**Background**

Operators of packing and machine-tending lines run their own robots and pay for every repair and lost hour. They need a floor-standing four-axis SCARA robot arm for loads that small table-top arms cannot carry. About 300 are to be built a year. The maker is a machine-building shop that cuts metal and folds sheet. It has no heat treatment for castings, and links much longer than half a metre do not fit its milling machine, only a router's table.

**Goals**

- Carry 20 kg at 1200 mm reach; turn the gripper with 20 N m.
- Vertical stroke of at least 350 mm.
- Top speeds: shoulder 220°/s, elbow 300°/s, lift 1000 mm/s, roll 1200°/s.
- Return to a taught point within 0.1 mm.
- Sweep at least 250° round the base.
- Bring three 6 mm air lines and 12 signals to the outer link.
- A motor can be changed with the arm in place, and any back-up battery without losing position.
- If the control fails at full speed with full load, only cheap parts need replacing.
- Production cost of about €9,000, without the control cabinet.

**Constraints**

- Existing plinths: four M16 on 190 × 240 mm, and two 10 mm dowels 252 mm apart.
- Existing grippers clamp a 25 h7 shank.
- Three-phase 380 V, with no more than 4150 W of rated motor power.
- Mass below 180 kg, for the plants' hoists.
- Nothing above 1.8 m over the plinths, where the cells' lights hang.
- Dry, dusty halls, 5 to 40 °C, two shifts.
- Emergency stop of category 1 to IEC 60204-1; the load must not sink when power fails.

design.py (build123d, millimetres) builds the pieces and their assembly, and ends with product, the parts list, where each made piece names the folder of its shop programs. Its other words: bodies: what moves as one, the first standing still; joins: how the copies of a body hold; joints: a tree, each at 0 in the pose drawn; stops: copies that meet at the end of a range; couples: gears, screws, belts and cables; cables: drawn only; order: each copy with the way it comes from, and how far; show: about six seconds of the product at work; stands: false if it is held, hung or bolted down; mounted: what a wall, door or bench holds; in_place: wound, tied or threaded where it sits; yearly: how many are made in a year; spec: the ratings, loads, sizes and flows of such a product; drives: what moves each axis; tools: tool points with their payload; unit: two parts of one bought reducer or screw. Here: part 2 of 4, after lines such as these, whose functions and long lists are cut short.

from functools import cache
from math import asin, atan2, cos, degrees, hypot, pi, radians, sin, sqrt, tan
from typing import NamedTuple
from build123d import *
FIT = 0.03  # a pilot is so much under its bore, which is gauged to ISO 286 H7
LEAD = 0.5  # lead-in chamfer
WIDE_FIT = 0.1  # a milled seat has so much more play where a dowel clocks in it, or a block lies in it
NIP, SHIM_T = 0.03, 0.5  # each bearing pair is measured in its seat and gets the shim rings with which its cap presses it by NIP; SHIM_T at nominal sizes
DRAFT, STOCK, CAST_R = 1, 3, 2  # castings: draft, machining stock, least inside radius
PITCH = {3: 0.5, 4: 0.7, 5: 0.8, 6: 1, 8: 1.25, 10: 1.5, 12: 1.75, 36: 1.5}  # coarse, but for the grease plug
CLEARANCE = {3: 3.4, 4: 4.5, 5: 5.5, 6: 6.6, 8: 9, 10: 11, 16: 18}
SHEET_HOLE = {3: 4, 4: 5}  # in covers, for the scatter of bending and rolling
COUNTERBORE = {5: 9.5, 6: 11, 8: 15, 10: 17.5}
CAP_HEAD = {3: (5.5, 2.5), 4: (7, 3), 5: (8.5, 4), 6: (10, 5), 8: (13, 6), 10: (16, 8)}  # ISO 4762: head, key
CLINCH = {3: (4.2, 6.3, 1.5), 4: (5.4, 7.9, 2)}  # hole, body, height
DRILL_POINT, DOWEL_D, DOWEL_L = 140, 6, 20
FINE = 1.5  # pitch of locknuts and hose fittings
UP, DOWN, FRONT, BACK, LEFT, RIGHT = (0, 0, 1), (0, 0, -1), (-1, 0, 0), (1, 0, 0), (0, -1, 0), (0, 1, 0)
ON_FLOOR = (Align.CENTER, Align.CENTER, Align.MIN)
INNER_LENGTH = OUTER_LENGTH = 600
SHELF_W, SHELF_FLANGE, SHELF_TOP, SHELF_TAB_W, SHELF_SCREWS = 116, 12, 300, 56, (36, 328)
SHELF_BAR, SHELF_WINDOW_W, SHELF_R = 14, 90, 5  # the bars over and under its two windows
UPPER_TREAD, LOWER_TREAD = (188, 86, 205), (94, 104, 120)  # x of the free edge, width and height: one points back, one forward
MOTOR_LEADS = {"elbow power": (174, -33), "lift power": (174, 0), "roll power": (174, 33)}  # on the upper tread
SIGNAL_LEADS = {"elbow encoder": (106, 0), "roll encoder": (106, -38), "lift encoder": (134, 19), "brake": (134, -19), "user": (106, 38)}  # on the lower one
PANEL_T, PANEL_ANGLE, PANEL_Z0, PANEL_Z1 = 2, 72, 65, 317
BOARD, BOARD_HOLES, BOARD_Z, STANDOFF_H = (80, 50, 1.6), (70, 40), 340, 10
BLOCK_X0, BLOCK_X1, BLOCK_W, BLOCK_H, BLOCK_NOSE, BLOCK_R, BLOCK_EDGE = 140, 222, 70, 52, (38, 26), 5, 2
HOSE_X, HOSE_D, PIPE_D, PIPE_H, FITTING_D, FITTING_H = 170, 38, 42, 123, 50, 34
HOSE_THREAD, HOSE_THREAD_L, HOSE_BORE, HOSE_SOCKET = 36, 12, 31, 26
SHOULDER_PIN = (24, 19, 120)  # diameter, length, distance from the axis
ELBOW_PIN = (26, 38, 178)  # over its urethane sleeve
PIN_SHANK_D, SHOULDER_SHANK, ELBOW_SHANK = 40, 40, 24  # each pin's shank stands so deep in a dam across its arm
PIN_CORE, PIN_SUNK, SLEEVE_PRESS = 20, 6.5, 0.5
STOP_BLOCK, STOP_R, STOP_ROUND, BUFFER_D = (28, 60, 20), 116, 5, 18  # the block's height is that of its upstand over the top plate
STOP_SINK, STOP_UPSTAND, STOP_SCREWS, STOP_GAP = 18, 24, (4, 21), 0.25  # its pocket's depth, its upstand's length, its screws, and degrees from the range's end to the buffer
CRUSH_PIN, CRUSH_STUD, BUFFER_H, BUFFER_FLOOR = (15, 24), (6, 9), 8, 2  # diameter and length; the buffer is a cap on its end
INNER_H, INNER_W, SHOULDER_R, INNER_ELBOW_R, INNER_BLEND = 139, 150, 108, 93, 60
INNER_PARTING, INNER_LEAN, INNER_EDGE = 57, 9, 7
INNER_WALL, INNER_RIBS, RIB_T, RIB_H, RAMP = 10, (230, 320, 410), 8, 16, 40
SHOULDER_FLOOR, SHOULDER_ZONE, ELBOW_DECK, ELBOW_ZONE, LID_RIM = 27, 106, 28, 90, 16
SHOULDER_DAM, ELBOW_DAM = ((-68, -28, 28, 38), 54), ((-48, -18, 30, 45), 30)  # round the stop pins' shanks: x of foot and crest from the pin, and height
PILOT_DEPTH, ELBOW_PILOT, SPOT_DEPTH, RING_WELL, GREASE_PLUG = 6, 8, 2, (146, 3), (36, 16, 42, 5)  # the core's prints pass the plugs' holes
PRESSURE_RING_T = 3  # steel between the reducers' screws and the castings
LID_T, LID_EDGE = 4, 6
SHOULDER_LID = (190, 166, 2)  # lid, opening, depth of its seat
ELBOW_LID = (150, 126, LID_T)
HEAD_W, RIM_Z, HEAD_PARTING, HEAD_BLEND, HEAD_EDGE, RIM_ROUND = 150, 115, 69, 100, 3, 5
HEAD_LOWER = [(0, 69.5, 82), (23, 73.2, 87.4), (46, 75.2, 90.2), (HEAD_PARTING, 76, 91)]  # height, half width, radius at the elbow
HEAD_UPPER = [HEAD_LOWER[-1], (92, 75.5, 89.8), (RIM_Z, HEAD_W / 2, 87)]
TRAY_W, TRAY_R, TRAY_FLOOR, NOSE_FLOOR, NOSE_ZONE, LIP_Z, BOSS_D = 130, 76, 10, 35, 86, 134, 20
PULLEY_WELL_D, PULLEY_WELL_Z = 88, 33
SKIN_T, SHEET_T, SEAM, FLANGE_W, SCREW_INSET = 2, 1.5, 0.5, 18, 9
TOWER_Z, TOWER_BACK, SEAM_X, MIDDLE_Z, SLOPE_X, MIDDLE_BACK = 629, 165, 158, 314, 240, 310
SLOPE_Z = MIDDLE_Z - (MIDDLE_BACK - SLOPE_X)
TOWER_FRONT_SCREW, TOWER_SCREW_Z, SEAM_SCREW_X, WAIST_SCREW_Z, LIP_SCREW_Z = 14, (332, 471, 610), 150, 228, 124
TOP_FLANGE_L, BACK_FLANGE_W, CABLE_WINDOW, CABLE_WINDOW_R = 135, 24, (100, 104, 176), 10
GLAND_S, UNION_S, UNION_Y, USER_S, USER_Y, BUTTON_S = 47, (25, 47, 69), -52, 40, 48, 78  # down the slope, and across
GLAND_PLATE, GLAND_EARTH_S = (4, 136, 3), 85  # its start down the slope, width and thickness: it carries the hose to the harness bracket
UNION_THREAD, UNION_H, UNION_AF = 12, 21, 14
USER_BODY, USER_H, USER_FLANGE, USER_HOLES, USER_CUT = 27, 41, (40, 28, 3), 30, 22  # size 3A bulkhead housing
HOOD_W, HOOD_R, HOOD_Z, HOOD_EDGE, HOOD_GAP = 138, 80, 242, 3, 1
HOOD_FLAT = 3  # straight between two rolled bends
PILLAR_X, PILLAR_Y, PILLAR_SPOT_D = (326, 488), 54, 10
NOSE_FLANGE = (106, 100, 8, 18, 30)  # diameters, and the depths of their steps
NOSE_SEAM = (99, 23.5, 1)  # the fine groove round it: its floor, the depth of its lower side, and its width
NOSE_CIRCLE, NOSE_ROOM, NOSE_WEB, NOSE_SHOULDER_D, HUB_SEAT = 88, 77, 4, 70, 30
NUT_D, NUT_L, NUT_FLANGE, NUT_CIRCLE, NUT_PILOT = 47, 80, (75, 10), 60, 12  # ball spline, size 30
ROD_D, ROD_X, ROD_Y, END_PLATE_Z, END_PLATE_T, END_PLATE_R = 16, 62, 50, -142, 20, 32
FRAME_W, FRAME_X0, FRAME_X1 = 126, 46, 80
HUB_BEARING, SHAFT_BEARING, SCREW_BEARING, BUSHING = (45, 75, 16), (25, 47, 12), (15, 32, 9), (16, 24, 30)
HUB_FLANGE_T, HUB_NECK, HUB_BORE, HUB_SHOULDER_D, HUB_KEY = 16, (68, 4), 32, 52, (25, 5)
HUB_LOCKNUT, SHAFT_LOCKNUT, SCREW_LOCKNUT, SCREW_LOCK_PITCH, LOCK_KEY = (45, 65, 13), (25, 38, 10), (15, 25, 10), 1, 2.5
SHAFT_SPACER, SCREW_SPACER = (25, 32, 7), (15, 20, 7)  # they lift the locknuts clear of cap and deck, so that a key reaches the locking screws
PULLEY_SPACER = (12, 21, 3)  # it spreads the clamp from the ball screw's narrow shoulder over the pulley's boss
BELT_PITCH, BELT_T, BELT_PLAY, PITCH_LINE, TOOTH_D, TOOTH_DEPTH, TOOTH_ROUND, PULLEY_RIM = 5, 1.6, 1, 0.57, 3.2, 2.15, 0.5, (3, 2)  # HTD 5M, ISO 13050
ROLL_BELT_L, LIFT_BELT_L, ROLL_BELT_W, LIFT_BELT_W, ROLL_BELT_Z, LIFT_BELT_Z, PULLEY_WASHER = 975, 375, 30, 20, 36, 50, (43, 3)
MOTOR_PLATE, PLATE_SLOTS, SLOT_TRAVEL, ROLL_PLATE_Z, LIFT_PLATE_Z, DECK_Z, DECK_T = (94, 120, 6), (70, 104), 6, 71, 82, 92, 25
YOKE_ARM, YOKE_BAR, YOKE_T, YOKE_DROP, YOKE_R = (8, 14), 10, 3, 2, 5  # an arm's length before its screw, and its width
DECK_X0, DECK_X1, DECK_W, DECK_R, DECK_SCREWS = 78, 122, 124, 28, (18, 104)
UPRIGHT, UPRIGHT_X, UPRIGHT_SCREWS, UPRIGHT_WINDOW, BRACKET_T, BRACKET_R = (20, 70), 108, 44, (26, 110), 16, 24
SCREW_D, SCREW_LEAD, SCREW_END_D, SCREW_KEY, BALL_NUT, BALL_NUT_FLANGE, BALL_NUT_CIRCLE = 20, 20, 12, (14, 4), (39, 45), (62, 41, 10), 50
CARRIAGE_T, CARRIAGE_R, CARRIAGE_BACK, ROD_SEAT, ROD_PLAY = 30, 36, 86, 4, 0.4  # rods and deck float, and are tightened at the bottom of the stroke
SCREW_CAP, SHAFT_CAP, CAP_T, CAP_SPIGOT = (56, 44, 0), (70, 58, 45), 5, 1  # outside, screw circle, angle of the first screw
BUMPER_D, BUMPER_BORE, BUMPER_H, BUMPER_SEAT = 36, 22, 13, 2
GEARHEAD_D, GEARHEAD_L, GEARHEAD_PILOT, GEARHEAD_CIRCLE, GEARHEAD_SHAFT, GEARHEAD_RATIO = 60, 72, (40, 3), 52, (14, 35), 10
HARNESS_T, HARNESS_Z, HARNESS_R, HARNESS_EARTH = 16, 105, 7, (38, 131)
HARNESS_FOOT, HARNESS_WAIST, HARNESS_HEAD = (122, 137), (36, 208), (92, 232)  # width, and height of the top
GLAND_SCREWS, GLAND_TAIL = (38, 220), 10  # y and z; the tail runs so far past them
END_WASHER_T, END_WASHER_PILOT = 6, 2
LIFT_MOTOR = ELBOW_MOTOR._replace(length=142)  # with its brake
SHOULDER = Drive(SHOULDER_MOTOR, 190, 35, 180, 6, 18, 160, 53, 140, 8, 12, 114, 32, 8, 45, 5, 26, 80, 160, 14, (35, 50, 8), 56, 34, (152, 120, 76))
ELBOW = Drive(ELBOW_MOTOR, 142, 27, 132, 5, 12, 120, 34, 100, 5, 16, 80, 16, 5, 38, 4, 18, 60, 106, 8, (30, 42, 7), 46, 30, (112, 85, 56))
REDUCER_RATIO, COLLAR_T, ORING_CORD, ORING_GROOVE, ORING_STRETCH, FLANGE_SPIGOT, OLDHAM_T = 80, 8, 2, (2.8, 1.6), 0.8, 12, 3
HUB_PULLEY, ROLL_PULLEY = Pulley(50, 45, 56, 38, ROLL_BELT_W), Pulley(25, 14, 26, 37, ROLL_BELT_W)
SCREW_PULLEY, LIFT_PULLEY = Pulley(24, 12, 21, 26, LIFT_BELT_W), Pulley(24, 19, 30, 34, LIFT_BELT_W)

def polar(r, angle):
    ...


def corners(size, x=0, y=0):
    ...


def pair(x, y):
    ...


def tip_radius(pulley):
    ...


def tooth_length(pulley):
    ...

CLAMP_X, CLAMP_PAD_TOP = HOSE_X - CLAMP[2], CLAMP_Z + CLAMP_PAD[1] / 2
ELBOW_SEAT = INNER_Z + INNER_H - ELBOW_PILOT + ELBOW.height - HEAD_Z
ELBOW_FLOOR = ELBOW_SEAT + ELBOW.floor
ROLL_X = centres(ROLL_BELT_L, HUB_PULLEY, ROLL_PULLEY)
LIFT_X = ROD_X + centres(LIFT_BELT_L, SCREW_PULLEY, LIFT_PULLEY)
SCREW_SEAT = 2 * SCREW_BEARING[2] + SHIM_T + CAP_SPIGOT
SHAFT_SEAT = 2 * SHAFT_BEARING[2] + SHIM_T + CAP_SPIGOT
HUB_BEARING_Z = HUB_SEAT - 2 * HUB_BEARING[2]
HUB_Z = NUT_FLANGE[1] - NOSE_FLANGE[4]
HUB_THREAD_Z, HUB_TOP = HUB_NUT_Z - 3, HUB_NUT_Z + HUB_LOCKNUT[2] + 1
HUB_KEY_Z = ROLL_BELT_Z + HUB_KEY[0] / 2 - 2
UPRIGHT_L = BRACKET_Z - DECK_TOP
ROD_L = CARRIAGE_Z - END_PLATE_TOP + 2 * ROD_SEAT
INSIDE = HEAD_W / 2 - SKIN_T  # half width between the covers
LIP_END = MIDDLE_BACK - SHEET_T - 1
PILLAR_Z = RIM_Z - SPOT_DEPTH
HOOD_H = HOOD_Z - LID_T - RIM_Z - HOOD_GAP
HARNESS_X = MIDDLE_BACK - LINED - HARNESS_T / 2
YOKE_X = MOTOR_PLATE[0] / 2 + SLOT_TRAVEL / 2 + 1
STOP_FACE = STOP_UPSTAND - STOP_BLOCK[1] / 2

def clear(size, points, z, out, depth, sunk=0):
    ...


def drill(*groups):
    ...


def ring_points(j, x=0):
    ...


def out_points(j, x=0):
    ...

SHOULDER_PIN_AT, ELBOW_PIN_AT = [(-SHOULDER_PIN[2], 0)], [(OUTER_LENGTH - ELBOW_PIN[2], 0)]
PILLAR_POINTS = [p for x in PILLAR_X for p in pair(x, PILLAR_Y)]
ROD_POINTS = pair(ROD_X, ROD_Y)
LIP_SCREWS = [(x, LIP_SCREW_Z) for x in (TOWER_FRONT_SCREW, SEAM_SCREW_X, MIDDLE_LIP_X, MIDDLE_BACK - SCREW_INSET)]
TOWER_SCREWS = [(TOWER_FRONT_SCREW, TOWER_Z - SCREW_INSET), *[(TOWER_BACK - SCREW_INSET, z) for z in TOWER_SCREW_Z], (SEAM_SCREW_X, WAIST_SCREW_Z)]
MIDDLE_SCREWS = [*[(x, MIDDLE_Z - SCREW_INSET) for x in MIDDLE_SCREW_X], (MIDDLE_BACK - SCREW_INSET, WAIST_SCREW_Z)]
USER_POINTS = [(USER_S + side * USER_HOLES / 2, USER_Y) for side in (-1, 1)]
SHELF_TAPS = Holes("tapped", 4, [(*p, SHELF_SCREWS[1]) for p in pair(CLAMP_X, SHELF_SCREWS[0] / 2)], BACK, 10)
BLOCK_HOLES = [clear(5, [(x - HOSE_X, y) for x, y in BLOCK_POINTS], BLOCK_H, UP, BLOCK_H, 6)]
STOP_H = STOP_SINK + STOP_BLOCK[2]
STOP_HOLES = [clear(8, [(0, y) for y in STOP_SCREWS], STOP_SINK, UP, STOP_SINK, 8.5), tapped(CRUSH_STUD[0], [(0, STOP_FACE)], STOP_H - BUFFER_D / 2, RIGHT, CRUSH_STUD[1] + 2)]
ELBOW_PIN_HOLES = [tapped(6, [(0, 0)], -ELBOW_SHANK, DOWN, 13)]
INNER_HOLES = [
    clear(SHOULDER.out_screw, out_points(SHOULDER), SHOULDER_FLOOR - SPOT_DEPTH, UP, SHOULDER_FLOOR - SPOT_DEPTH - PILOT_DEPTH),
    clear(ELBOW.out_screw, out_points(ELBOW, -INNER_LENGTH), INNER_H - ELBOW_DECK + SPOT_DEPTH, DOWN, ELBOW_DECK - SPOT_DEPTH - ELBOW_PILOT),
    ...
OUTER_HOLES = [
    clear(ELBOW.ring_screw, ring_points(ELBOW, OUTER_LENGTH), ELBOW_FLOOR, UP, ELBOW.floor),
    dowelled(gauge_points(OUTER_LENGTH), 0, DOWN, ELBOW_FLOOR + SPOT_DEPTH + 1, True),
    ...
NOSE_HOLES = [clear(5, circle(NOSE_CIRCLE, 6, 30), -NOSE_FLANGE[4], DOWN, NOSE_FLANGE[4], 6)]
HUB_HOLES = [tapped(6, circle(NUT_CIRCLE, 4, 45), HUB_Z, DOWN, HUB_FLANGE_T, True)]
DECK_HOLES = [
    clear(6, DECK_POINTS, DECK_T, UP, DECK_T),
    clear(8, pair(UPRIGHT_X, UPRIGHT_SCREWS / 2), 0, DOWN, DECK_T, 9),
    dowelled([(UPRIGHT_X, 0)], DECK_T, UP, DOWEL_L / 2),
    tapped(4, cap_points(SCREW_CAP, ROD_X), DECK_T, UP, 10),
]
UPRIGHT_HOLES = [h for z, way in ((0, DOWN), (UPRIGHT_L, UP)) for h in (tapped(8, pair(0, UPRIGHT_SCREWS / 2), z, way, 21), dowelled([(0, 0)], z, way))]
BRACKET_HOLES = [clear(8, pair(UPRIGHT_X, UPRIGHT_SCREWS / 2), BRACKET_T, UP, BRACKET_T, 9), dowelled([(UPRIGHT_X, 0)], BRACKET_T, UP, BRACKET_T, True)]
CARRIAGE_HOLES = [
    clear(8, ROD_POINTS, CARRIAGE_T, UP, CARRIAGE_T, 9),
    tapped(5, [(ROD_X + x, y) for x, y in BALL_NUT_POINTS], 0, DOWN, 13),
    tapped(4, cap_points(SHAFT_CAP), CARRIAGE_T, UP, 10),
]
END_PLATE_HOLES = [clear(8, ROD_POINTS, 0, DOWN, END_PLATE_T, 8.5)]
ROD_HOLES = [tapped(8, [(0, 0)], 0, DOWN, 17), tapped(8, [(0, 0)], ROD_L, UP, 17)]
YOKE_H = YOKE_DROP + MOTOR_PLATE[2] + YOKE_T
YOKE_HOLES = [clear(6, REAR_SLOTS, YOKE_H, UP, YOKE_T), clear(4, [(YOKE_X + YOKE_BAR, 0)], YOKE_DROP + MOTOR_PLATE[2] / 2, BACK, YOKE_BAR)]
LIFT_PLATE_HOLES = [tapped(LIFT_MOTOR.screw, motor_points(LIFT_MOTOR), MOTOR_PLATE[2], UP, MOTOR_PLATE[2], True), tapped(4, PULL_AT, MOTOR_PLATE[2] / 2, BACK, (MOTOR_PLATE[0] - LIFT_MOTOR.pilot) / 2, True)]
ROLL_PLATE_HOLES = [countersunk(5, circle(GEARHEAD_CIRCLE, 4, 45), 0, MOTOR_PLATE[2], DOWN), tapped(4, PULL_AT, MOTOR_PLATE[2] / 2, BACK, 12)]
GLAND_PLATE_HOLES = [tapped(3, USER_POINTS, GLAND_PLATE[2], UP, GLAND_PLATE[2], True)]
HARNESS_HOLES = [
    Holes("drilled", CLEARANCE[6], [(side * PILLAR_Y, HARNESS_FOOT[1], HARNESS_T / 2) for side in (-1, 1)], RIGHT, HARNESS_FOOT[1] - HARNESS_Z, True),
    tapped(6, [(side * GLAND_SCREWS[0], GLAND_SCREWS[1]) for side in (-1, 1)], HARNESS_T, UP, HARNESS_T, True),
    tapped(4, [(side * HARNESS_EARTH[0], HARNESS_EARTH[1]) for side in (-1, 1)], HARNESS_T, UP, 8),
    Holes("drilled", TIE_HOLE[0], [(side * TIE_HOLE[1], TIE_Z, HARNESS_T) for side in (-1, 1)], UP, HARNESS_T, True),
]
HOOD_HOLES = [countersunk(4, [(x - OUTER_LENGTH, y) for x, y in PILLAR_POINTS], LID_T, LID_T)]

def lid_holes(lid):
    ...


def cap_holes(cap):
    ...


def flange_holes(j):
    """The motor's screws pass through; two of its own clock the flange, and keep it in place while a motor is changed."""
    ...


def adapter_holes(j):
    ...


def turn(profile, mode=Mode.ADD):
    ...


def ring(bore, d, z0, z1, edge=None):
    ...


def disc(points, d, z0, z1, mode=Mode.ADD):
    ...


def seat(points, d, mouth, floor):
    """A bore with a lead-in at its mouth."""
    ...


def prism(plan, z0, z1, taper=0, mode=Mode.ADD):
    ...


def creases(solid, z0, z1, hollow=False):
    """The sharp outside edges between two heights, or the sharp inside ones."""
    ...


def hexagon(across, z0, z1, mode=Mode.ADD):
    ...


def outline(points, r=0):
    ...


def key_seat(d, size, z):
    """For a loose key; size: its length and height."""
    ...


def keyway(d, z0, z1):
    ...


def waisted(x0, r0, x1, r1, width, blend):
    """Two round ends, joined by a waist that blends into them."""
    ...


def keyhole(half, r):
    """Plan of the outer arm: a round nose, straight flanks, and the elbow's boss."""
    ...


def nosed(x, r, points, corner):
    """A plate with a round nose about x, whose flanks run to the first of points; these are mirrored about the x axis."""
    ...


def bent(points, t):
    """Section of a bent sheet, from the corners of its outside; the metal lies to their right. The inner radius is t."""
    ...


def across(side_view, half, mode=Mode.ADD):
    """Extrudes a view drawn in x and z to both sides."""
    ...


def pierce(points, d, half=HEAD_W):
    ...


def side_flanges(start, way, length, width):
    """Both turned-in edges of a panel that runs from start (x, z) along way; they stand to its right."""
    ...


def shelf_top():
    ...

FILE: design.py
def shelf_web():
    """In y and z, between its bends. The upper tread is folded out of the lower window, through which a hand reaches the signal plugs; their leads rise through the upper one."""
    half, tab, bottom, root = SHELF_W / 2 - 2 * PANEL_T, SHELF_TAB_W / 2, LOWER_TREAD[2] + PANEL_T, UPPER_TREAD[2] + PANEL_T
    flank = [(half, bottom), (half, SHELF_TOP), (tab, SHELF_TOP), (tab, shelf_top())]
    with BuildSketch(mode=Mode.PRIVATE) as web:
        Polygon(*flank, *[(-y, z) for y, z in flank[::-1]], align=None)
        for z0, z1, r in ((bottom + SHELF_BAR, root, 0), (root + SHELF_BAR, SHELF_TOP - SHELF_BAR, SHELF_R)):
            add(outline(corners((SHELF_WINDOW_W, z1 - z0), 0, (z0 + z1) / 2), r), mode=Mode.SUBTRACT)
        with Locations(*[p[1:] for p in SHELF_TAPS.at]):
            Circle(SHEET_HOLE[4] / 2, mode=Mode.SUBTRACT)
    return web.sketch


def make_plug_shelf():
    """It hangs on the clamp's flat: origin as the pedestal's."""
    (x0, upper_w, z0), (x1, lower_w, z1), t, half = UPPER_TREAD, LOWER_TREAD, PANEL_T, SHELF_W / 2
    with BuildPart() as part:
        extrude(Plane.YZ.offset(CLAMP_X) * shelf_web(), t, dir=BACK)
        across(bent([(x0, z0 - t), (CLAMP_X, z0 - t), (CLAMP_X, z0 + 2 * t)], t), upper_w / 2)
        across(bent([(CLAMP_X + t, z1 + 2 * t), (CLAMP_X + t, z1 - t), (x1, z1 - t)], t), lower_w / 2)
        for side in (-1, 1):
            flange = [(CLAMP_X, side * (half - 3 * t)), (CLAMP_X, side * half), (CLAMP_X + SHELF_FLANGE, side * half)]
            prism(bent(flange[::side], t), z1 + t + SHELF_BAR, SHELF_TOP)
        for leads, z in ((MOTOR_LEADS, z0), (SIGNAL_LEADS, z1)):
            disc(leads.values(), UNION_THREAD + 0.4, z - t, z, Mode.SUBTRACT)
    return part.part


def block_plan():
    """Its nose lets the arm pass until the stop is solid."""
    x0, x1, y, (long, wide) = BLOCK_X0 - HOSE_X, BLOCK_X1 - HOSE_X, BLOCK_W / 2, BLOCK_NOSE
    return outline([(x0, wide - y), (x0 + long, -y), (x1, -y), (x1, y), (x0 + long, y), (x0, y - wide)], BLOCK_R)


def make_hose_block():
    with BuildPart() as part:
        prism(block_plan(), 0, BLOCK_H)
        fillet(part.edges().group_by(Axis.Z)[-1], BLOCK_EDGE)
        disc([(0, 0)], HOSE_BORE, 0, BLOCK_H, Mode.SUBTRACT)
        disc([(0, 0)], HOSE_THREAD - FINE, BLOCK_H - HOSE_THREAD_L - 6 * FINE, BLOCK_H, Mode.SUBTRACT)
        disc([(0, 0)], HOSE_THREAD, BLOCK_H - HOSE_THREAD_L - 2 * FINE, BLOCK_H, Mode.SUBTRACT)
        drill(*BLOCK_HOLES)
    return part.part


def pipe_profile(threaded=True):
    bore, major, core, deep = HOSE_BORE / 2, HOSE_THREAD / 2, (HOSE_THREAD - FINE) / 2, PIPE_H - HOSE_THREAD_L - 2 * FINE
    mouth = [(major, PIPE_H), (major, deep), (core, deep)] if threaded else [(core, PIPE_H, 0.7)]
    return [(bore, -HOSE_THREAD_L, LEAD), (major, -HOSE_THREAD_L, 1), (major, 0), (PIPE_D / 2, 0, LEAD), (PIPE_D / 2, PIPE_H, LEAD), *mouth, (core, deep - 3 * FINE), (bore, deep - 6 * FINE)]


def make_hose_pipe():
    with BuildPart() as part:
        turn(pipe_profile())
        turn(ring(HOSE_THREAD - 2, HOSE_THREAD + 1, -2 * FINE, 0), Mode.SUBTRACT)
    return part.part


def stop_plan():
    return outline(corners([size - WIDE_FIT for size in STOP_BLOCK]), STOP_ROUND)


def make_stop_block():
    """Its toe lies flush in the top plate, under the crush pin."""
    with BuildPart() as part:
        prism(stop_plan(), 0, STOP_H)
        with Locations((0, STOP_FACE, STOP_SINK)):
            Box(*STOP_BLOCK, align=(Align.CENTER, Align.MIN, Align.MIN), mode=Mode.SUBTRACT)
        drill(*STOP_HOLES)
    return part.part


def crush_pin_profile():
    """Origin on the face that bears on the stop block."""
    (d, length), (stud, stud_l) = CRUSH_PIN, CRUSH_STUD
    return [(0, -stud_l), (stud / 2, -stud_l, 0.7), (stud / 2, 0), (d / 2, 0), (d / 2, length, LEAD), (0, length)]


def stud_relief():
    """Its diameter and width."""
    return CRUSH_STUD[0] - 1.5 * PITCH[CRUSH_STUD[0]], 2 * PITCH[CRUSH_STUD[0]]


def make_crush_pin():
    """It bears the drive's peak torque without a mark, and is upset in a crash; it is screwed in by hand, with threadlocker."""
    d, width = stud_relief()
    with BuildPart() as part:
        turn(crush_pin_profile())
        turn(ring(d, CRUSH_PIN[0], -width, 0), Mode.SUBTRACT)
    return part.part


def shoulder_pin_profile():
    """Origin on the arm's underside, as the elbow pin's. The shank takes the blow; the screw only keeps the pin from dropping out."""
    (d, length, _), shank, bore, sink = SHOULDER_PIN, (PIN_SHANK_D - FIT) / 2, CLEARANCE[6] / 2, COUNTERBORE[6] / 2
    return [(bore, -SHOULDER_SHANK), (shank, -SHOULDER_SHANK, LEAD), (shank, 0), (d / 2, 0, 1.5), (d / 2, length, 1), (sink, length), (sink, length - PIN_SUNK), (bore, length - PIN_SUNK)]


def elbow_pin_profile():
    shank, length = (PIN_SHANK_D - FIT) / 2, ELBOW_PIN[1]
    return [(0, -ELBOW_SHANK), (shank, -ELBOW_SHANK, LEAD), (shank, 0), (PIN_CORE / 2, 0, 1), (PIN_CORE / 2, length, 1), (0, length)]


def turned(profile, *holes):
    with BuildPart() as part:
        turn(profile)
        drill(*holes)
    return part.part


def make_shoulder_pin():
    return turned(shoulder_pin_profile())


def make_elbow_pin():
    return turned(elbow_pin_profile(), *ELBOW_PIN_HOLES)


def make_battery_board():
    with BuildPart() as part:
        with BuildSketch():
            Rectangle(*BOARD[:2])
            with Locations(*corners(BOARD_HOLES)):
                Circle(3.2 / 2, mode=Mode.SUBTRACT)
        extrude(amount=BOARD[2])
    return part.part


# ---------------------------------------------------------------- inputs of the two arm joints
def flange_profile(j):
    """Origin on the motor's face."""
    top, spigot, bore, recess = j.flange_t + FLANGE_SPIGOT, (j.floor_bore - FIT) / 2, j.seal[0] / 2 + 2, j.motor.pilot_h + 0.5
    return [(j.motor.pilot / 2, 0, LEAD), (j.flange_d / 2, 0, LEAD), (j.flange_d / 2, j.flange_t, LEAD), (spigot, j.flange_t), (spigot, top, LEAD), (j.seal[1] / 2, top, LEAD), (j.seal[1] / 2, top - j.seal[2]), (bore, top - j.seal[2]), (bore, recess), (j.motor.pilot / 2, recess)]


def flange_groove(j):
    """For the O-ring on the spigot: the diameter of its floor, and its two sides."""
    (width, depth), middle = ORING_GROOVE, j.flange_t + FLANGE_SPIGOT / 2
    return j.floor_bore - 2 * depth, middle - width / 2, middle + width / 2


def motor_flange(j):
    floor, z0, z1 = flange_groove(j)
    with BuildPart() as part:
        turn(flange_profile(j))
        turn(ring(floor, j.floor_bore, z0, z1), Mode.SUBTRACT)
        drill(*flange_holes(j))
    return part.part


def adapter_profile(j, stock=0):
    """stock: left for grinding the pilot, and the journal on which the lip seal runs."""
    z0, top = j.motor.pilot_h + 1 - j.floor - j.flange_t, j.wave_z + j.wave_web
    bore, journal, pilot = j.motor.shaft / 2, j.seal[0] / 2 + stock, (j.pilot_d - FIT) / 2 + stock
    return [(bore, z0, LEAD), (journal, z0, 1 + stock), (journal, j.wave_z - COLLAR_T), (j.collar_d / 2, j.wave_z - COLLAR_T, LEAD), (j.collar_d / 2, j.wave_z, LEAD), (pilot, j.wave_z), (pilot, top, LEAD + stock), (bore, top, LEAD)]


def adapter(j):
    with BuildPart() as part:
        turn(adapter_profile(j))
        keyway(j.motor.shaft, -j.floor - j.flange_t, j.height)
        drill(*adapter_holes(j))
    return part.part


def make_shoulder_flange():
    return motor_flange(SHOULDER)


def make_elbow_flange():
    return motor_flange(ELBOW)


def make_shoulder_adapter():
    return adapter(SHOULDER)


def make_elbow_adapter():
    return adapter(ELBOW)


def end_washer_profile(j):
    """It holds a hub on a motor's shaft, and is piloted in its bore; in a reducer it is set in flange sealant, and shuts bore and keyway against the grease."""
    bore, pilot, rim = CLEARANCE[6] / 2, (j.motor.shaft - WIDE_FIT) / 2, (j.pilot_d - WIDE_FIT) / 2
    return [(bore, -END_WASHER_PILOT), (pilot, -END_WASHER_PILOT, LEAD), (pilot, 0), (rim, 0), (rim, END_WASHER_T, LEAD), (bore, END_WASHER_T)]


def make_shoulder_end_washer():
    return turned(end_washer_profile(SHOULDER))


def make_end_washer():
    """For the elbow's adapter and the lift's pulley."""
    return turned(end_washer_profile(ELBOW))


def pressure_ring(d, bolt_circle, size, points):
    """It lies in a spot face of diameter d."""
    return turned(ring(2 * bolt_circle - d, d - LEAD, 0, PRESSURE_RING_T), clear(size, points, PRESSURE_RING_T, UP, PRESSURE_RING_T))


def make_shoulder_pressure_ring():
    return pressure_ring(SHOULDER.out_d, SHOULDER.out_circle, SHOULDER.out_screw, out_points(SHOULDER))


def make_lower_pressure_ring():
    return pressure_ring(ELBOW.out_d, ELBOW.out_circle, ELBOW.out_screw, out_points(ELBOW))


def make_upper_pressure_ring():
    return pressure_ring(ELBOW.ring_d + 2, ELBOW.ring_circle, ELBOW.ring_screw, ring_points(ELBOW))


# ---------------------------------------------------------------- inner arm
def inner_body(inset, z0, z1, edge):
    plan = waisted(-INNER_LENGTH, INNER_ELBOW_R - inset, 0, SHOULDER_R - inset, INNER_W - 2 * inset, INNER_BLEND + inset)
    with BuildPart() as part:
        prism(plan, INNER_PARTING, z1, DRAFT)
        prism(plan, INNER_PARTING, z0, INNER_LEAN)
        fillet(part.edges().group_by(Axis.Z)[0] + part.edges().group_by(Axis.Z)[-1], edge)
    return part.part


@cache
def inner_skin():
    return inner_body(0, 0, INNER_H, INNER_EDGE)


def inner_steps():
    """Side views of the metal that thickens floor and roof at both joints."""
    near, far, end = -SHOULDER_ZONE, ELBOW_ZONE - INNER_LENGTH, -INNER_LENGTH - INNER_ELBOW_R
    steps = [(SHOULDER_R, near, near - RAMP, 0, SHOULDER_FLOOR), (SHOULDER_R, near, near - 1.5 * RAMP, INNER_H, INNER_H - LID_RIM), (end, far, far + RAMP, INNER_H, INNER_H - ELBOW_DECK), (end, far, far + RAMP, 0, LID_RIM)]
    return [outline([(x0, face), (x0, z), (x1, z), (x2, face)]) for x0, x1, x2, face, z in steps]


def dam(pin_at, size):
    """Side view of the metal that runs from wall to wall round a stop pin's shank."""
    (x0, x1, x2, x3), height = size
    return Pos(*pin_at[0]) * outline([(x0, 0), (x3, 0), (x2, height), (x1, height)])


@cache
def inner_room():
    with BuildPart() as room:
        add(inner_body(INNER_WALL, INNER_WALL, INNER_H - INNER_WALL, 5))
        for step in [*inner_steps(), dam(SHOULDER_PIN_AT, SHOULDER_DAM)]:
            across(step, SHOULDER_R, Mode.SUBTRACT)
        for x in INNER_RIBS:
            with BuildSketch(Plane.YZ.offset(-x)):
                with Locations((0, INNER_H / 2)):
                    Rectangle(INNER_W, INNER_H)
                    RectangleRounded(INNER_W - 2 * (INNER_WALL + RIB_H), INNER_H - 2 * (INNER_WALL + RIB_H), 25, mode=Mode.SUBTRACT)
            extrude(amount=RIB_T / 2, both=True, mode=Mode.SUBTRACT)
        disc([(0, 0)], SHOULDER_LID[1], INNER_H - LID_RIM - 1, INNER_H)
        disc([(-INNER_LENGTH, 0)], ELBOW_LID[1], 0, LID_RIM + 1)
        fillet(creases(room.solid(), 1, INNER_H - 1), CAST_R + 1)
    return room.part


def make_inner_arm():
    with BuildPart() as part:
        add(inner_skin())
        add(inner_room(), mode=Mode.SUBTRACT)
        seat([(0, 0)], SHOULDER.out_d + WIDE_FIT, 0, PILOT_DEPTH)
        disc([(-INNER_LENGTH, 0)], RING_WELL[0], INNER_H - RING_WELL[1], INNER_H, Mode.SUBTRACT)
        seat([(-INNER_LENGTH, 0)], ELBOW.out_d + WIDE_FIT, INNER_H - RING_WELL[1], INNER_H - ELBOW_PILOT)
        disc([(0, 0)], SHOULDER_LID[0] + 1, INNER_H - SHOULDER_LID[2], INNER_H, Mode.SUBTRACT)
        disc([(-INNER_LENGTH, 0)], ELBOW_LID[0] + 1, 0, ELBOW_LID[2], Mode.SUBTRACT)
        disc([(0, 0)], SHOULDER.out_d, SHOULDER_FLOOR - SPOT_DEPTH, SHOULDER_FLOOR, Mode.SUBTRACT)
        disc([(-INNER_LENGTH, 0)], ELBOW.out_d, INNER_H - ELBOW_DECK, INNER_H - ELBOW_DECK + SPOT_DEPTH, Mode.SUBTRACT)
        seat(SHOULDER_PIN_AT, PIN_SHANK_D, 0, SHOULDER_SHANK)
        drill(*INNER_HOLES)
    return part.part


def make_shoulder_lid():
    return turned(ring(0, SHOULDER_LID[0], 0, LID_T), *lid_holes(SHOULDER_LID))


def make_elbow_lid():
    return turned(ring(0, ELBOW_LID[0], 0, LID_T), *lid_holes(ELBOW_LID))


# ---------------------------------------------------------------- outer arm
def lip_plan(half=INSIDE, end=LIP_END):
    with BuildSketch(mode=Mode.PRIVATE) as plan:
        Circle(half)
        Rectangle(end, 2 * half, align=(Align.MIN, Align.CENTER))
    return plan.sketch


@cache
def outer_skin():
    with BuildPart() as crown:
        prism(keyhole(HEAD_W / 2 + 0.8, HEAD_UPPER[-1][2] + 1.3), HEAD_PARTING, RIM_Z + 0.01)
        fillet(crown.edges().group_by(Axis.Z)[-1], RIM_ROUND)
    with BuildPart() as round_off:
        with Locations((MIDDLE_BACK + RIM_ROUND, 0, RIM_Z - RIM_ROUND)):
            Box(OUTER_LENGTH, 2 * HEAD_W, 2 * RIM_ROUND, align=(Align.MIN, Align.CENTER, Align.MIN))
        add(crown.part, mode=Mode.SUBTRACT)
    with BuildPart() as skin:
        loft([Pos(0, 0, z) * keyhole(half, r) for z, half, r in HEAD_LOWER])
        fillet(skin.edges().group_by(Axis.Z)[0], HEAD_EDGE)
        loft([Pos(0, 0, z) * keyhole(half, r) for z, half, r in HEAD_UPPER])
        add(round_off.part, mode=Mode.SUBTRACT)
    return skin.part


def outer_pads():
    """The pads along both walls: x of the middle, length, y of the screws, height."""
    motor = [(x + k * PLATE_SLOTS[0] / 2, BOSS_D, PLATE_SLOTS[1] / 2, z) for x, z in ((LIFT_X, LIFT_PLATE_Z), (ROLL_X, ROLL_PLATE_Z)) for k in (-1, 1)]
    return [((DECK_X0 + DECK_X1) / 2, DECK_X1 - DECK_X0 - 4, DECK_SCREWS[1] / 2, DECK_Z), *motor, (HARNESS_X, BOSS_D, PILLAR_Y, HARNESS_Z), *[(x, BOSS_D - 6, PILLAR_Y, RIM_Z) for x in PILLAR_X]]


def pad_plan(x, length, y, side):
    r = min(length, BOSS_D - 4) / 2
    return outline([(u, side * v) for u, v in corners((length, HEAD_W / 2), x, y - r + HEAD_W / 4)], r - 0.5)


@cache
def outer_room(stock=0, top=LIP_Z):
    """The tray's hollow; stock stays on the faces that are milled."""
    with BuildPart() as room:
        prism(keyhole(TRAY_W / 2, TRAY_R), RIM_Z, TRAY_FLOOR, DRAFT)
        fillet(room.edges().group_by(Axis.Z)[0], 5)
        across(outline([(-HEAD_W, 0), (NOSE_ZONE + RAMP, 0), (NOSE_ZONE, NOSE_FLOOR), (-HEAD_W, NOSE_FLOOR)]), HEAD_W, Mode.SUBTRACT)
        across(outline([(OUTER_LENGTH - ELBOW_ZONE - RAMP / 2, 0), (OUTER_LENGTH + HEAD_W, 0), (OUTER_LENGTH + HEAD_W, ELBOW_FLOOR + SPOT_DEPTH), (OUTER_LENGTH - TRAY_R, ELBOW_FLOOR + SPOT_DEPTH)]), HEAD_W, Mode.SUBTRACT)
        across(dam(ELBOW_PIN_AT, ELBOW_DAM), HEAD_W, Mode.SUBTRACT)
        for x, length, y, z in outer_pads():
            for side in (-1, 1):
                prism(pad_plan(x, length, y, side), z + stock * (z < RIM_Z), 0, -DRAFT, Mode.SUBTRACT)
        fillet(creases(room.solid(), 0, ROLL_PLATE_Z - 1) + [e for e in creases(room.solid(), ROLL_PLATE_Z - 1, RIM_Z - 1) if e.bounding_box().size.Z > 5], CAST_R)
        prism(keyhole(TRAY_W / 2, TRAY_R), RIM_Z, top, DRAFT)
    return room.part


def make_outer_arm():
    with BuildPart() as part:
        add(outer_skin())
        prism(lip_plan(), RIM_Z, LIP_Z)
        add(outer_room(), mode=Mode.SUBTRACT)
        seat([(0, 0)], HUB_BEARING[1], 0, HUB_SEAT)
        disc([(0, 0)], NOSE_SHOULDER_D, 0, NOSE_FLOOR, Mode.SUBTRACT)
        disc([(0, 0)], PULLEY_WELL_D, PULLEY_WELL_Z, NOSE_FLOOR, Mode.SUBTRACT)
        seat(ROD_POINTS, BUSHING[1], 0, BUSHING[2])
        disc(ROD_POINTS, ROD_D + 2, 0, NOSE_FLOOR, Mode.SUBTRACT)
        seat([(OUTER_LENGTH, 0)], ELBOW.ring_d, 0, ELBOW_SEAT)
        disc([(OUTER_LENGTH, 0)], ELBOW.ring_d + 2, ELBOW_FLOOR, ELBOW_FLOOR + SPOT_DEPTH, Mode.SUBTRACT)
        seat([(OUTER_LENGTH, 0)], ELBOW.floor_bore, ELBOW_FLOOR, 0)
        disc(PILLAR_POINTS, PILLAR_SPOT_D, PILLAR_Z, RIM_Z, Mode.SUBTRACT)
        seat(ELBOW_PIN_AT, PIN_SHANK_D, 0, ELBOW_SHANK)
        drill(*OUTER_HOLES)
    return part.part


# ---------------------------------------------------------------- covers: origin as the outer arm's
def make_tower_cover():
    with BuildPart() as part:
        prism(lip_plan(HEAD_W / 2, TOWER_BACK), RIM_Z, TOWER_Z)
        prism(lip_plan(INSIDE, TOWER_BACK), RIM_Z, TOWER_Z, mode=Mode.SUBTRACT)
        across(outline([(SEAM_X, RIM_Z), (TOWER_BACK, RIM_Z), (TOWER_BACK, MIDDLE_Z), (SEAM_X, MIDDLE_Z)]), HEAD_W, Mode.SUBTRACT)
        pierce(TOWER_SCREWS + LIP_SCREWS[:2], SHEET_HOLE[3])
    return part.part

def tower_tail():
    """The strip by which the back's flange runs on down the seam: x0, x1, z0."""
    return TOWER_BACK - BACK_FLANGE_W, TOWER_BACK - 3 * SHEET_T, WAIST_SCREW_Z - SCREW_INSET


def make_tower_back():
    web, (x0, x1, z0) = INSIDE - 2 * SHEET_T, tower_tail()
    with BuildPart() as part:
        across(bent([(0, TOWER_Z), (TOWER_BACK, TOWER_Z), (TOWER_BACK, MIDDLE_Z)], SHEET_T), web)
        with BuildSketch(Plane.XY.offset(TOWER_Z)):
            Circle(INSIDE - SEAM)
            Rectangle(HEAD_W, HEAD_W, align=(Align.MIN, Align.CENTER), mode=Mode.SUBTRACT)
        extrude(amount=-SHEET_T)
        side_flanges((2 * SHEET_T, TOWER_Z), (1, 0), TOP_FLANGE_L, FLANGE_W)
        side_flanges((TOWER_BACK, TOWER_Z - 3 * SHEET_T), (0, -1), TOWER_Z - 3 * SHEET_T - MIDDLE_Z, BACK_FLANGE_W)
        with Locations(*[((x0 + x1) / 2, side * (INSIDE - SHEET_T / 2), z0) for side in (-1, 1)]):
            Box(x1 - x0, SHEET_T, MIDDLE_Z - z0, align=ON_FLOOR)
        pierce(TOWER_SCREWS, CLINCH[3][0])
    return part.part


def make_middle_side():
    """Lies flat: its y is the head's z."""
    x0, x1 = SEAM_X + SEAM, TOWER_BACK + SEAM
    with BuildPart() as part:
        with BuildSketch():
            Polygon((x0, RIM_Z), (MIDDLE_BACK, RIM_Z), (MIDDLE_BACK, SLOPE_Z), (SLOPE_X, MIDDLE_Z), (x1, MIDDLE_Z), (x1, MIDDLE_Z - SEAM), (x0, MIDDLE_Z - SEAM), align=None)
            with Locations(*MIDDLE_SCREWS, *LIP_SCREWS[2:]):
                Circle(SHEET_HOLE[3] / 2, mode=Mode.SUBTRACT)
        extrude(amount=SKIN_T)
    return part.part


SLOPE = Plane((SLOPE_X, 0, MIDDLE_Z), x_dir=(1, 0, -1), z_dir=(1, 0, 1))
SLOPE_L = (MIDDLE_BACK - SLOPE_X) * sqrt(2)
SLOPE_HOLES = [([(GLAND_S, 0)], HOSE_THREAD + 0.5), ([*[(s, UNION_Y) for s in UNION_S], (BUTTON_S, USER_Y)], UNION_THREAD + 0.4), ([(USER_S, USER_Y)], USER_CUT), (USER_POINTS, SHEET_HOLE[3])]
MIDDLE_FLANGES = [(TOWER_BACK + 1, SLOPE_X - 3 * SHEET_T), (SLOPE_Z - 3 * SHEET_T, LIP_Z + 1)]  # x along the top, z down the back


def make_middle_panel():
    web, ((x0, x1), (z1, z0)) = INSIDE - 2 * SHEET_T, MIDDLE_FLANGES
    with BuildPart() as part:
        across(bent([(x0, MIDDLE_Z), (SLOPE_X, MIDDLE_Z), (MIDDLE_BACK, SLOPE_Z), (MIDDLE_BACK, RIM_Z + SEAM)], SHEET_T), web)
        side_flanges((x0, MIDDLE_Z), (1, 0), x1 - x0, FLANGE_W)
        side_flanges((MIDDLE_BACK, z1), (0, -1), z1 - z0, FLANGE_W)
        with BuildSketch(SLOPE):
            with Locations((SLOPE_L / 2, 0)):
                Rectangle(SLOPE_L - 4 * SHEET_T, 2 * (INSIDE - SEAM))
        extrude(amount=-SHEET_T)
        with BuildSketch(SLOPE):
            for points, d in SLOPE_HOLES:
                with Locations(*points):
                    Circle(d / 2)
        extrude(amount=-SHEET_T, mode=Mode.SUBTRACT)
        with BuildSketch(Plane.YZ.offset(MIDDLE_BACK)):
            with Locations((0, CABLE_WINDOW[2])):
                RectangleRounded(*CABLE_WINDOW[:2], CABLE_WINDOW_R)
        extrude(amount=-SHEET_T, mode=Mode.SUBTRACT)
        pierce(MIDDLE_SCREWS, CLINCH[3][0])
    return part.part


def gland_tail():
    """Where the plate's outside turns down from the slope."""
    short = SHEET_T * tan(radians(45 / 2))
    return SLOPE_L - short, SLOPE_Z - short - GLAND_SCREWS[1]


GLAND_HOLES = [*SLOPE_HOLES[:3], ([(GLAND_EARTH_S, 0)], CLINCH[4][0])]


def make_gland_plate():
    """Its x runs down the slope; its tail is screwed to the harness bracket."""
    (start, width, t), (corner, drop) = GLAND_PLATE, gland_tail()
    (x, z), end = ((corner + polar(length, -45)[0], t + polar(length, -45)[1]) for length in (drop, drop + GLAND_TAIL))
    with BuildPart() as part:
        across(bent([(start, t), (corner, t), end], t), width / 2)
        for points, d in GLAND_HOLES:
            disc(points, d, 0, t, Mode.SUBTRACT)
        drill(*GLAND_PLATE_HOLES, clear(6, pair(x, GLAND_SCREWS[0]), z, (1, 0, 1), t))
    return part.part


def hood_line():
    """The elbow cover's flank, origin on the elbow: x of its front, x where it starts to swell, and the angle by which it does."""
    reach = sqrt((HOOD_R + HEAD_BLEND) ** 2 + HOOD_FLAT**2 - (HOOD_W / 2 + HEAD_BLEND) ** 2)
    return MIDDLE_BACK + SEAM - OUTER_LENGTH, -reach, degrees(atan2(reach, HOOD_W / 2 + HEAD_BLEND) - atan2(HOOD_FLAT, HOOD_R + HEAD_BLEND))


def hood_plan(inset=0):
    (x0, x1, a), y = hood_line(), HOOD_W / 2 - inset
    on_boss = Vector(polar(HOOD_R - inset, 90 + a))
    off_blend = on_boss - Vector(polar(HOOD_FLAT, a))
    with BuildSketch(mode=Mode.PRIVATE) as plan:
        with BuildLine():
            for side in (-1, 1):
                Line((x0, side * y), (x1, side * y))
                TangentArc((x1, side * y), (off_blend.X, side * off_blend.Y), tangent=(1, 0))
                Line((off_blend.X, side * off_blend.Y), (on_boss.X, side * on_boss.Y))
            ThreePointArc((on_boss.X, -on_boss.Y), (HOOD_R - inset, 0), on_boss)
            Line((x0, -y), (x0, y))
        make_face()
    return plan.sketch


def make_elbow_cover_wall():
    with BuildPart() as part:
        prism(hood_plan(), 0, HOOD_H)
        prism(hood_plan(SKIN_T), 0, HOOD_H, mode=Mode.SUBTRACT)
    return part.part


def make_elbow_cover_top():
    with BuildPart() as part:
        prism(hood_plan(), 0, LID_T)
        fillet(part.edges().group_by(Axis.Z)[-1].sort_by(Axis.X)[1:], HOOD_EDGE)
        drill(*HOOD_HOLES)
    return part.part


def harness_plan():
    """Lies flat: x across the head, y the head's z."""
    steps = [HARNESS_FOOT, HARNESS_WAIST, HARNESS_HEAD]
    flank = [(width / 2, z) for (width, top), bottom in zip(steps, (HARNESS_Z, HARNESS_FOOT[1], HARNESS_WAIST[1])) for z in (bottom, top)]
    with BuildSketch(mode=Mode.PRIVATE) as plan:
        Polygon(*flank, *[(-x, y) for x, y in flank[::-1]], align=None)
        fillet([v for v in plan.vertices() if abs(v.X) > HARNESS_WAIST[0] / 2 + 1], 1)
        fillet([v for v in plan.vertices() if abs(v.X) < HARNESS_WAIST[0] / 2 + 1], HARNESS_R)
    return plan.sketch


def make_harness_bracket():
    """It stands on the casting and carries the gland plate, so that no cover takes the hose's pull."""
    with BuildPart() as part:
        prism(harness_plan(), 0, HARNESS_T)
        drill(*HARNESS_HOLES)
    return part.part


# ---------------------------------------------------------------- roll axis
def nose_profile():
    """The lower bearing stands out of the arm, and pilots it."""
    (d0, d1, z0, z1, z2), bore, floor = NOSE_FLANGE, HUB_BEARING[1] / 2, HUB_BEARING_Z - SHIM_T
    return [(NOSE_ROOM / 2, -z2, LEAD), (d1 / 2, -z2, LEAD), (d1 / 2, -z1), (d0 / 2, -z0), (d0 / 2, 0, LEAD), (bore, 0, 0.3), (bore, floor + NIP), (NOSE_SHOULDER_D / 2, floor + NIP), (NOSE_SHOULDER_D / 2, floor - NOSE_WEB), (NOSE_ROOM / 2, floor - NOSE_WEB)]


def make_nose_flange():
    floor, depth, width = NOSE_SEAM
    with BuildPart() as part:
        turn(nose_profile())
        turn(ring(floor, NOSE_FLANGE[0], -depth, width - depth), Mode.SUBTRACT)
        drill(*NOSE_HOLES)
    return part.part


def hub_profile(stock=0):
    """stock: left for grinding the seats of bearings and pulley."""
    z1, socket, r = HUB_Z + HUB_FLANGE_T, HUB_Z + NUT_PILOT + 0.5, HUB_BEARING[0] / 2
    neck = [(NUT_FLANGE[0] / 2, z1 - HUB_NECK[1], LEAD), (HUB_NECK[0] / 2, z1 - HUB_NECK[1]), (HUB_NECK[0] / 2, z1), (HUB_SHOULDER_D / 2, z1), (HUB_SHOULDER_D / 2, HUB_BEARING_Z)]
    seats = [(r + stock, HUB_BEARING_Z), (r + stock, HUB_THREAD_Z - 1), (r, HUB_THREAD_Z)]
    return [(NUT_D / 2, HUB_Z, LEAD), (NUT_FLANGE[0] / 2, HUB_Z, LEAD), *neck, *seats, (r, HUB_TOP, 1), (HUB_BORE / 2, HUB_TOP, LEAD), (HUB_BORE / 2, socket), (NUT_D / 2, socket)]


def make_spline_hub():
    with BuildPart() as part:
        turn(hub_profile())
        turn(ring(HUB_BEARING[0] - FIT, HUB_SHOULDER_D, HUB_SEAT, HUB_THREAD_Z), Mode.SUBTRACT)  # the pulley's seat
        key_seat(HUB_BEARING[0], HUB_KEY, HUB_KEY_Z)
        drill(*HUB_HOLES)
    return part.part


def pulley_profile(p, stock=0):
    """The blank: teeth are cut from z = 0, then come flange and boss; stock stays in the bore."""
    rim, top = tip_radius(p) + PULLEY_RIM[0], tooth_length(p) + PULLEY_RIM[1]
    return [(p.bore / 2 - stock, 0, LEAD + stock), (rim, 0), (rim, top), (p.boss / 2, top), (p.boss / 2, p.length, 0.3), (p.bore / 2 - stock, p.length, LEAD + stock)]


def groove_radius(p):
    return tip_radius(p) - TOOTH_DEPTH + TOOTH_D / 2


def pulley(p):
    """For an HTD 5M belt: round grooves that open through rounded tips."""
    with BuildSketch() as teeth:
        Circle(tip_radius(p))
        with PolarLocations(groove_radius(p), p.teeth):
            Circle(TOOTH_D / 2, mode=Mode.SUBTRACT)
        fillet(teeth.vertices(), TOOTH_ROUND)
    with BuildSketch() as room:
        Circle(tip_radius(p) + 2 * PULLEY_RIM[0])
        add(teeth.sketch, mode=Mode.SUBTRACT)
    with BuildPart() as part:
        turn(pulley_profile(p))
        prism(room.sketch, 0, tooth_length(p), mode=Mode.SUBTRACT)
        keyway(p.bore, 0, p.length)
    return part.part


def make_hub_pulley():
    return pulley(HUB_PULLEY)


def make_roll_pulley():
    return pulley(ROLL_PULLEY)


def make_screw_pulley():
    return pulley(SCREW_PULLEY)


def make_lift_pulley():
    return pulley(LIFT_PULLEY)


def make_pulley_washer():
    return turned(ring(CLEARANCE[5], PULLEY_WASHER[0], 0, PULLEY_WASHER[1]))


def spacer_profile(size):
    bore, d, height = size
    return ring(bore + FIT, d, 0, height)


def make_pulley_spacer():
    return turned(spacer_profile(PULLEY_SPACER))


def make_screw_spacer():
    return turned(spacer_profile(SCREW_SPACER))


def make_shaft_spacer():
    return turned(spacer_profile(SHAFT_SPACER))


def motor_plate(pilot, holes):
    with BuildPart() as part:
        with BuildSketch():
            RectangleRounded(*MOTOR_PLATE[:2], 6)
            Circle(pilot / 2 + 0.2, mode=Mode.SUBTRACT)
            with Locations(*corners(PLATE_SLOTS)):
                SlotCenterToCenter(SLOT_TRAVEL, CLEARANCE[6], mode=Mode.SUBTRACT)
        extrude(amount=MOTOR_PLATE[2])
        drill(*holes)
    return part.part


def make_roll_plate():
    return motor_plate(GEARHEAD_PILOT[0], ROLL_PLATE_HOLES)


def make_lift_plate():
    return motor_plate(LIFT_MOTOR.pilot, LIFT_PLATE_HOLES)


def yoke_plan():
    x0, x1, y = PLATE_SLOTS[0] / 2 - YOKE_ARM[0], YOKE_X + YOKE_BAR, PLATE_SLOTS[1] / 2
    arm = [(x1, y + YOKE_ARM[1] / 2), (x0, y + YOKE_ARM[1] / 2), (x0, y - YOKE_ARM[1] / 2), (YOKE_X, y - YOKE_ARM[1] / 2)]
    return outline([*arm, *[(u, -v) for u, v in arm[::-1]]], YOKE_R)


def make_tension_yoke():
    """It hangs on a motor plate's two rear screws, and a screw through its bar draws the plate back."""
    with BuildPart() as part:
        prism(yoke_plan(), 0, YOKE_H)
        Box(2 * YOKE_X, MOTOR_PLATE[1], YOKE_H - YOKE_T, align=ON_FLOOR, mode=Mode.SUBTRACT)
        drill(*YOKE_HOLES)
    return part.part


# ---------------------------------------------------------------- lift: origins on the tool axis, at each plate's underside
def deck_plan():
    return nosed(ROD_X, DECK_R, [(DECK_X0, DECK_R + 4), (DECK_X0, DECK_W / 2), (DECK_X1, DECK_W / 2)], 7)


def make_deck():
    with BuildPart() as part:
        prism(deck_plan(), 0, DECK_T)
        seat([(ROD_X, 0)], SCREW_BEARING[1], DECK_T, DECK_T - SCREW_SEAT)
        disc([(ROD_X, 0)], SCREW_BEARING[1] - 5, 0, DECK_T, Mode.SUBTRACT)
        drill(*DECK_HOLES)
    return part.part


def upright_windows():
    return [UPRIGHT_L / 2 + k * (UPRIGHT_WINDOW[1] + 25) for k in (-1, 0, 1)]


def make_upright():
    with BuildPart() as part:
        Box(*UPRIGHT, UPRIGHT_L, align=ON_FLOOR)
        with BuildSketch(Plane.YZ):
            with Locations(*[(0, z) for z in upright_windows()]):
                SlotOverall(UPRIGHT_WINDOW[1], UPRIGHT_WINDOW[0], rotation=90)
        extrude(amount=UPRIGHT[0], both=True, mode=Mode.SUBTRACT)
        drill(*UPRIGHT_HOLES)
    return part.part


def bracket_plan():
    return nosed(ROD_X, BRACKET_R, [(UPRIGHT_X - UPRIGHT[0] / 2, UPRIGHT[1] / 2), (UPRIGHT_X + UPRIGHT[0] / 2, UPRIGHT[1] / 2)], 4)


def make_top_bracket():
    with BuildPart() as part:
        prism(bracket_plan(), 0, BRACKET_T)
        seat([(ROD_X, 0)], SCREW_BEARING[1], BRACKET_T, BRACKET_T - SCREW_BEARING[2] - 1)
        seat([(ROD_X, 0)], BUMPER_D, 0, BUMPER_SEAT)
        disc([(ROD_X, 0)], SCREW_BEARING[1] - 5, 0, BRACKET_T, Mode.SUBTRACT)
        drill(*BRACKET_HOLES)
    return part.part


def cap_profile(cap, bearing, well=0):
    spigot, bore = (bearing[1] - FIT) / 2, bearing[1] / 2 - 2.5
    top = [(well / 2, CAP_T, LEAD), (well / 2, CAP_T - BUMPER_SEAT), (bore, CAP_T - BUMPER_SEAT)] if well else [(bore, CAP_T, LEAD)]
    return [(bore, -CAP_SPIGOT - NIP), (spigot, -CAP_SPIGOT - NIP, 0.3), (spigot, 0), (cap[0] / 2, 0, 0.3), (cap[0] / 2, CAP_T, LEAD), *top]


def make_screw_cap():
    return turned(cap_profile(SCREW_CAP, SCREW_BEARING, BUMPER_D), *cap_holes(SCREW_CAP))


def make_shaft_cap():
    return turned(cap_profile(SHAFT_CAP, SHAFT_BEARING), *cap_holes(SHAFT_CAP))


def carriage_plan():
    return nosed(0, CARRIAGE_R, [(FRAME_X0, FRAME_W / 2), (CARRIAGE_BACK, FRAME_W / 2)], 6)


def make_carriage():
    with BuildPart() as part:
        prism(carriage_plan(), 0, CARRIAGE_T)
        seat([(0, 0)], SHAFT_BEARING[1], CARRIAGE_T, CARRIAGE_T - SHAFT_SEAT)
        disc([(0, 0)], SHAFT_BEARING[1] - 5, 0, CARRIAGE_T, Mode.SUBTRACT)
        seat([(ROD_X, 0)], BALL_NUT[0], 0, CARRIAGE_T)
        seat(ROD_POINTS, ROD_D + ROD_PLAY, 0, ROD_SEAT)
        drill(*CARRIAGE_HOLES)
    return part.part


def end_plate_plan():
    return nosed(0, END_PLATE_R, [(FRAME_X0, FRAME_W / 2), (FRAME_X1, FRAME_W / 2)], 2)


def make_end_plate():
    with BuildPart() as part:
        prism(end_plate_plan(), 0, END_PLATE_T)
        seat([(0, 0)], SHAFT_BEARING[1], END_PLATE_T, END_PLATE_T - SHAFT_BEARING[2] - 1)  # the bearing floats
        disc([(0, 0)], SHAFT_BEARING[1] - 5, 0, END_PLATE_T, Mode.SUBTRACT)
        seat(ROD_POINTS, ROD_D + ROD_PLAY, END_PLATE_T, END_PLATE_T - ROD_SEAT)
        drill(*END_PLATE_HOLES)
    return part.part


def rod_profile():
    return [(0, 0), (ROD_D / 2, 0, LEAD), (ROD_D / 2, ROD_L, LEAD), (0, ROD_L)]


def make_guide_rod():
    return turned(rod_profile(), *ROD_HOLES)


# ---------------------------------------------------------------- bought parts
BUTTON_HEAD = {3: (5.7, 1.65, 2), 4: (7.6, 2.2, 2.5)}  # ISO 7380: head, height, key
SCREWS = {  # cap screws are of class 12.9, and set in medium threadlocker
    "Neck screw": "ISO4762 M10x40", "Stop screw": "ISO4762 M8x25", "Block screw": "ISO4762 M5x55", "Panel screw": "ISO7380 M4x10", "Socket screw": "ISO4762 M4x10",
    "Board screw": "ISO7045 M3x6", "Earth screw": "ISO7380 M4x6", "Clamp screw": "ISO4762 M6x45", "Shoulder ring screw": "ISO4762 M6x35", "Shoulder motor screw": "ISO4762 M8x40",
    "Shoulder wave screw": "ISO4762 M5x16", "Shoulder end screw": "ISO4762 M6x45", "Shoulder output screw": "ISO4762 M8x35", "Shoulder pin screw": "ISO4762 M6x65",
    "Elbow ring screw": "ISO4762 M5x30", "Elbow motor screw": "ISO4762 M6x25", "Elbow wave screw": "ISO4762 M4x12", "Elbow end screw": "ISO4762 M6x30",
    "Elbow output screw": "ISO4762 M5x30", "Elbow pin screw": "ISO10642 M6x16", "Lid screw": "ISO10642 M4x12", "Cover screw": "ISO7380 M3x8", "Nose screw": "ISO4762 M5x35",
    "Spline nut screw": "ISO4762 M6x16", "Deck screw": "ISO4762 M6x40", "Upright screw": "ISO4762 M8x30", "Bracket screw": "ISO4762 M8x25", "Cap screw": "ISO4762 M4x12",
    "Upper rod screw": "ISO4762 M8x30", "Lower rod screw": "ISO4762 M8x20", "Ball nut screw": "ISO4762 M5x20", "Plate screw": "ISO4762 M6x20", "Lift motor screw": "ISO4762 M6x16",
    "Lift pulley screw": "ISO4762 M6x25", "Pulley screw": "ISO4762 M5x20", "Gearhead screw": "ISO10642 M5x12", "Roll motor screw": "ISO4762 M5x16",
    "Shoulder flange screw": "ISO4762 M4x25", "Elbow flange screw": "ISO4762 M4x16", "Tension screw": "ISO4762 M4x20", "Harness screw": "ISO4762 M6x45", "Gland screw": "ISO4762 M6x16",
}
PLUG_H, PLUG_AT, WASHER, EARTH_WASHER, LUG, CIRCLIP = 14, (0.62, 14), (6.4, 12, 1.6), (4.3, 8, 1.2), (4.3, 8, 0.8, 16), (14.3, 21, 1)
UNION_TAIL, BUTTON_TAIL, USER_TAIL, HOLDER_FLOOR = 14, 18, 10, 2


@cache
def screw(name):
    norm, size = SCREWS[name].split(" M")
    d, length = map(int, size.split("x"))
    if norm == "ISO4762":
        (head, tool), top = CAP_HEAD[d], d
        rise = [(d / 2, 0), (head / 2, 0), (head / 2, top, d / 12)]
    elif norm == "ISO10642":
        head, tool, top = 2.24 * d, CAP_HEAD[d - 1][1], 0
        rise = [(d / 2, (d - head) / 2), (head / 2, 0)]
    else:
        head, top, tool = BUTTON_HEAD[d] if norm == "ISO7380" else (5.6, 2.4, 2)
        rise = [(d / 2, 0), (head / 2, 0), (head / 2, 0.15 * top), (0.45 * head, 0.45 * top), (0.36 * head, 0.78 * top), (0.23 * head, top)]
    with BuildPart() as part:
        turn([(0, -length), (d / 2, -length, min(0.12 * d, 0.6)), *rise, (0, top)])
        hexagon(tool, top, top - 0.45 * d, Mode.SUBTRACT)
    return part.part


def make_dowel():
    return turned([(0, 0), (DOWEL_D / 2, 0, 0.6), (DOWEL_D / 2, DOWEL_L, 0.6), (0, DOWEL_L)])


def clinch_nut(d):
    hole, body, height = CLINCH[d]
    return turned([(d / 2, -0.9), (hole / 2, -0.9), (hole / 2, 0), (body / 2, 0), (body / 2, height), (d / 2, height)])


def hex_nut(d, across_flats, height):
    with BuildPart() as part:
        hexagon(across_flats, 0, height)
        disc([(0, 0)], d, 0, height, Mode.SUBTRACT)
    return part.part


def locknut(size):
    """With four slots for the hook wrench, and the socket of the radial screw that sets its locking insert."""
    bore, d, height = size
    with BuildPart() as part:
        turn([(bore / 2, 0), (bore / 2 + 3.4, 0), (d / 2, 2), (d / 2, height, LEAD), (bore / 2, height)])
        with PolarLocations(d / 2, 4, 45):
            Box(4, 5, height, align=ON_FLOOR, mode=Mode.SUBTRACT)
        with BuildSketch(Plane.YZ.offset(d / 2)):
            with Locations((0, height / 2)):
                RegularPolygon(LOCK_KEY / 2, 6, major_radius=False)
        extrude(amount=-LOCK_KEY, mode=Mode.SUBTRACT)
    return part.part


def oring(bore):
    with BuildPart() as part:
        Torus((bore + ORING_CORD) / 2, ORING_CORD / 2)
    return part.part


def oring_groove(bore, z, way):
    """The ring is stretched onto its inner wall."""
    turn(ring(bore + ORING_STRETCH, bore + ORING_STRETCH + 2 * ORING_GROOVE[0], z, z + way * ORING_GROOVE[1]), Mode.SUBTRACT)


def inner_ring(size):
    bore, d, width = size
    return turned(ring(bore, bore + 0.32 * (d - bore), 0, width))
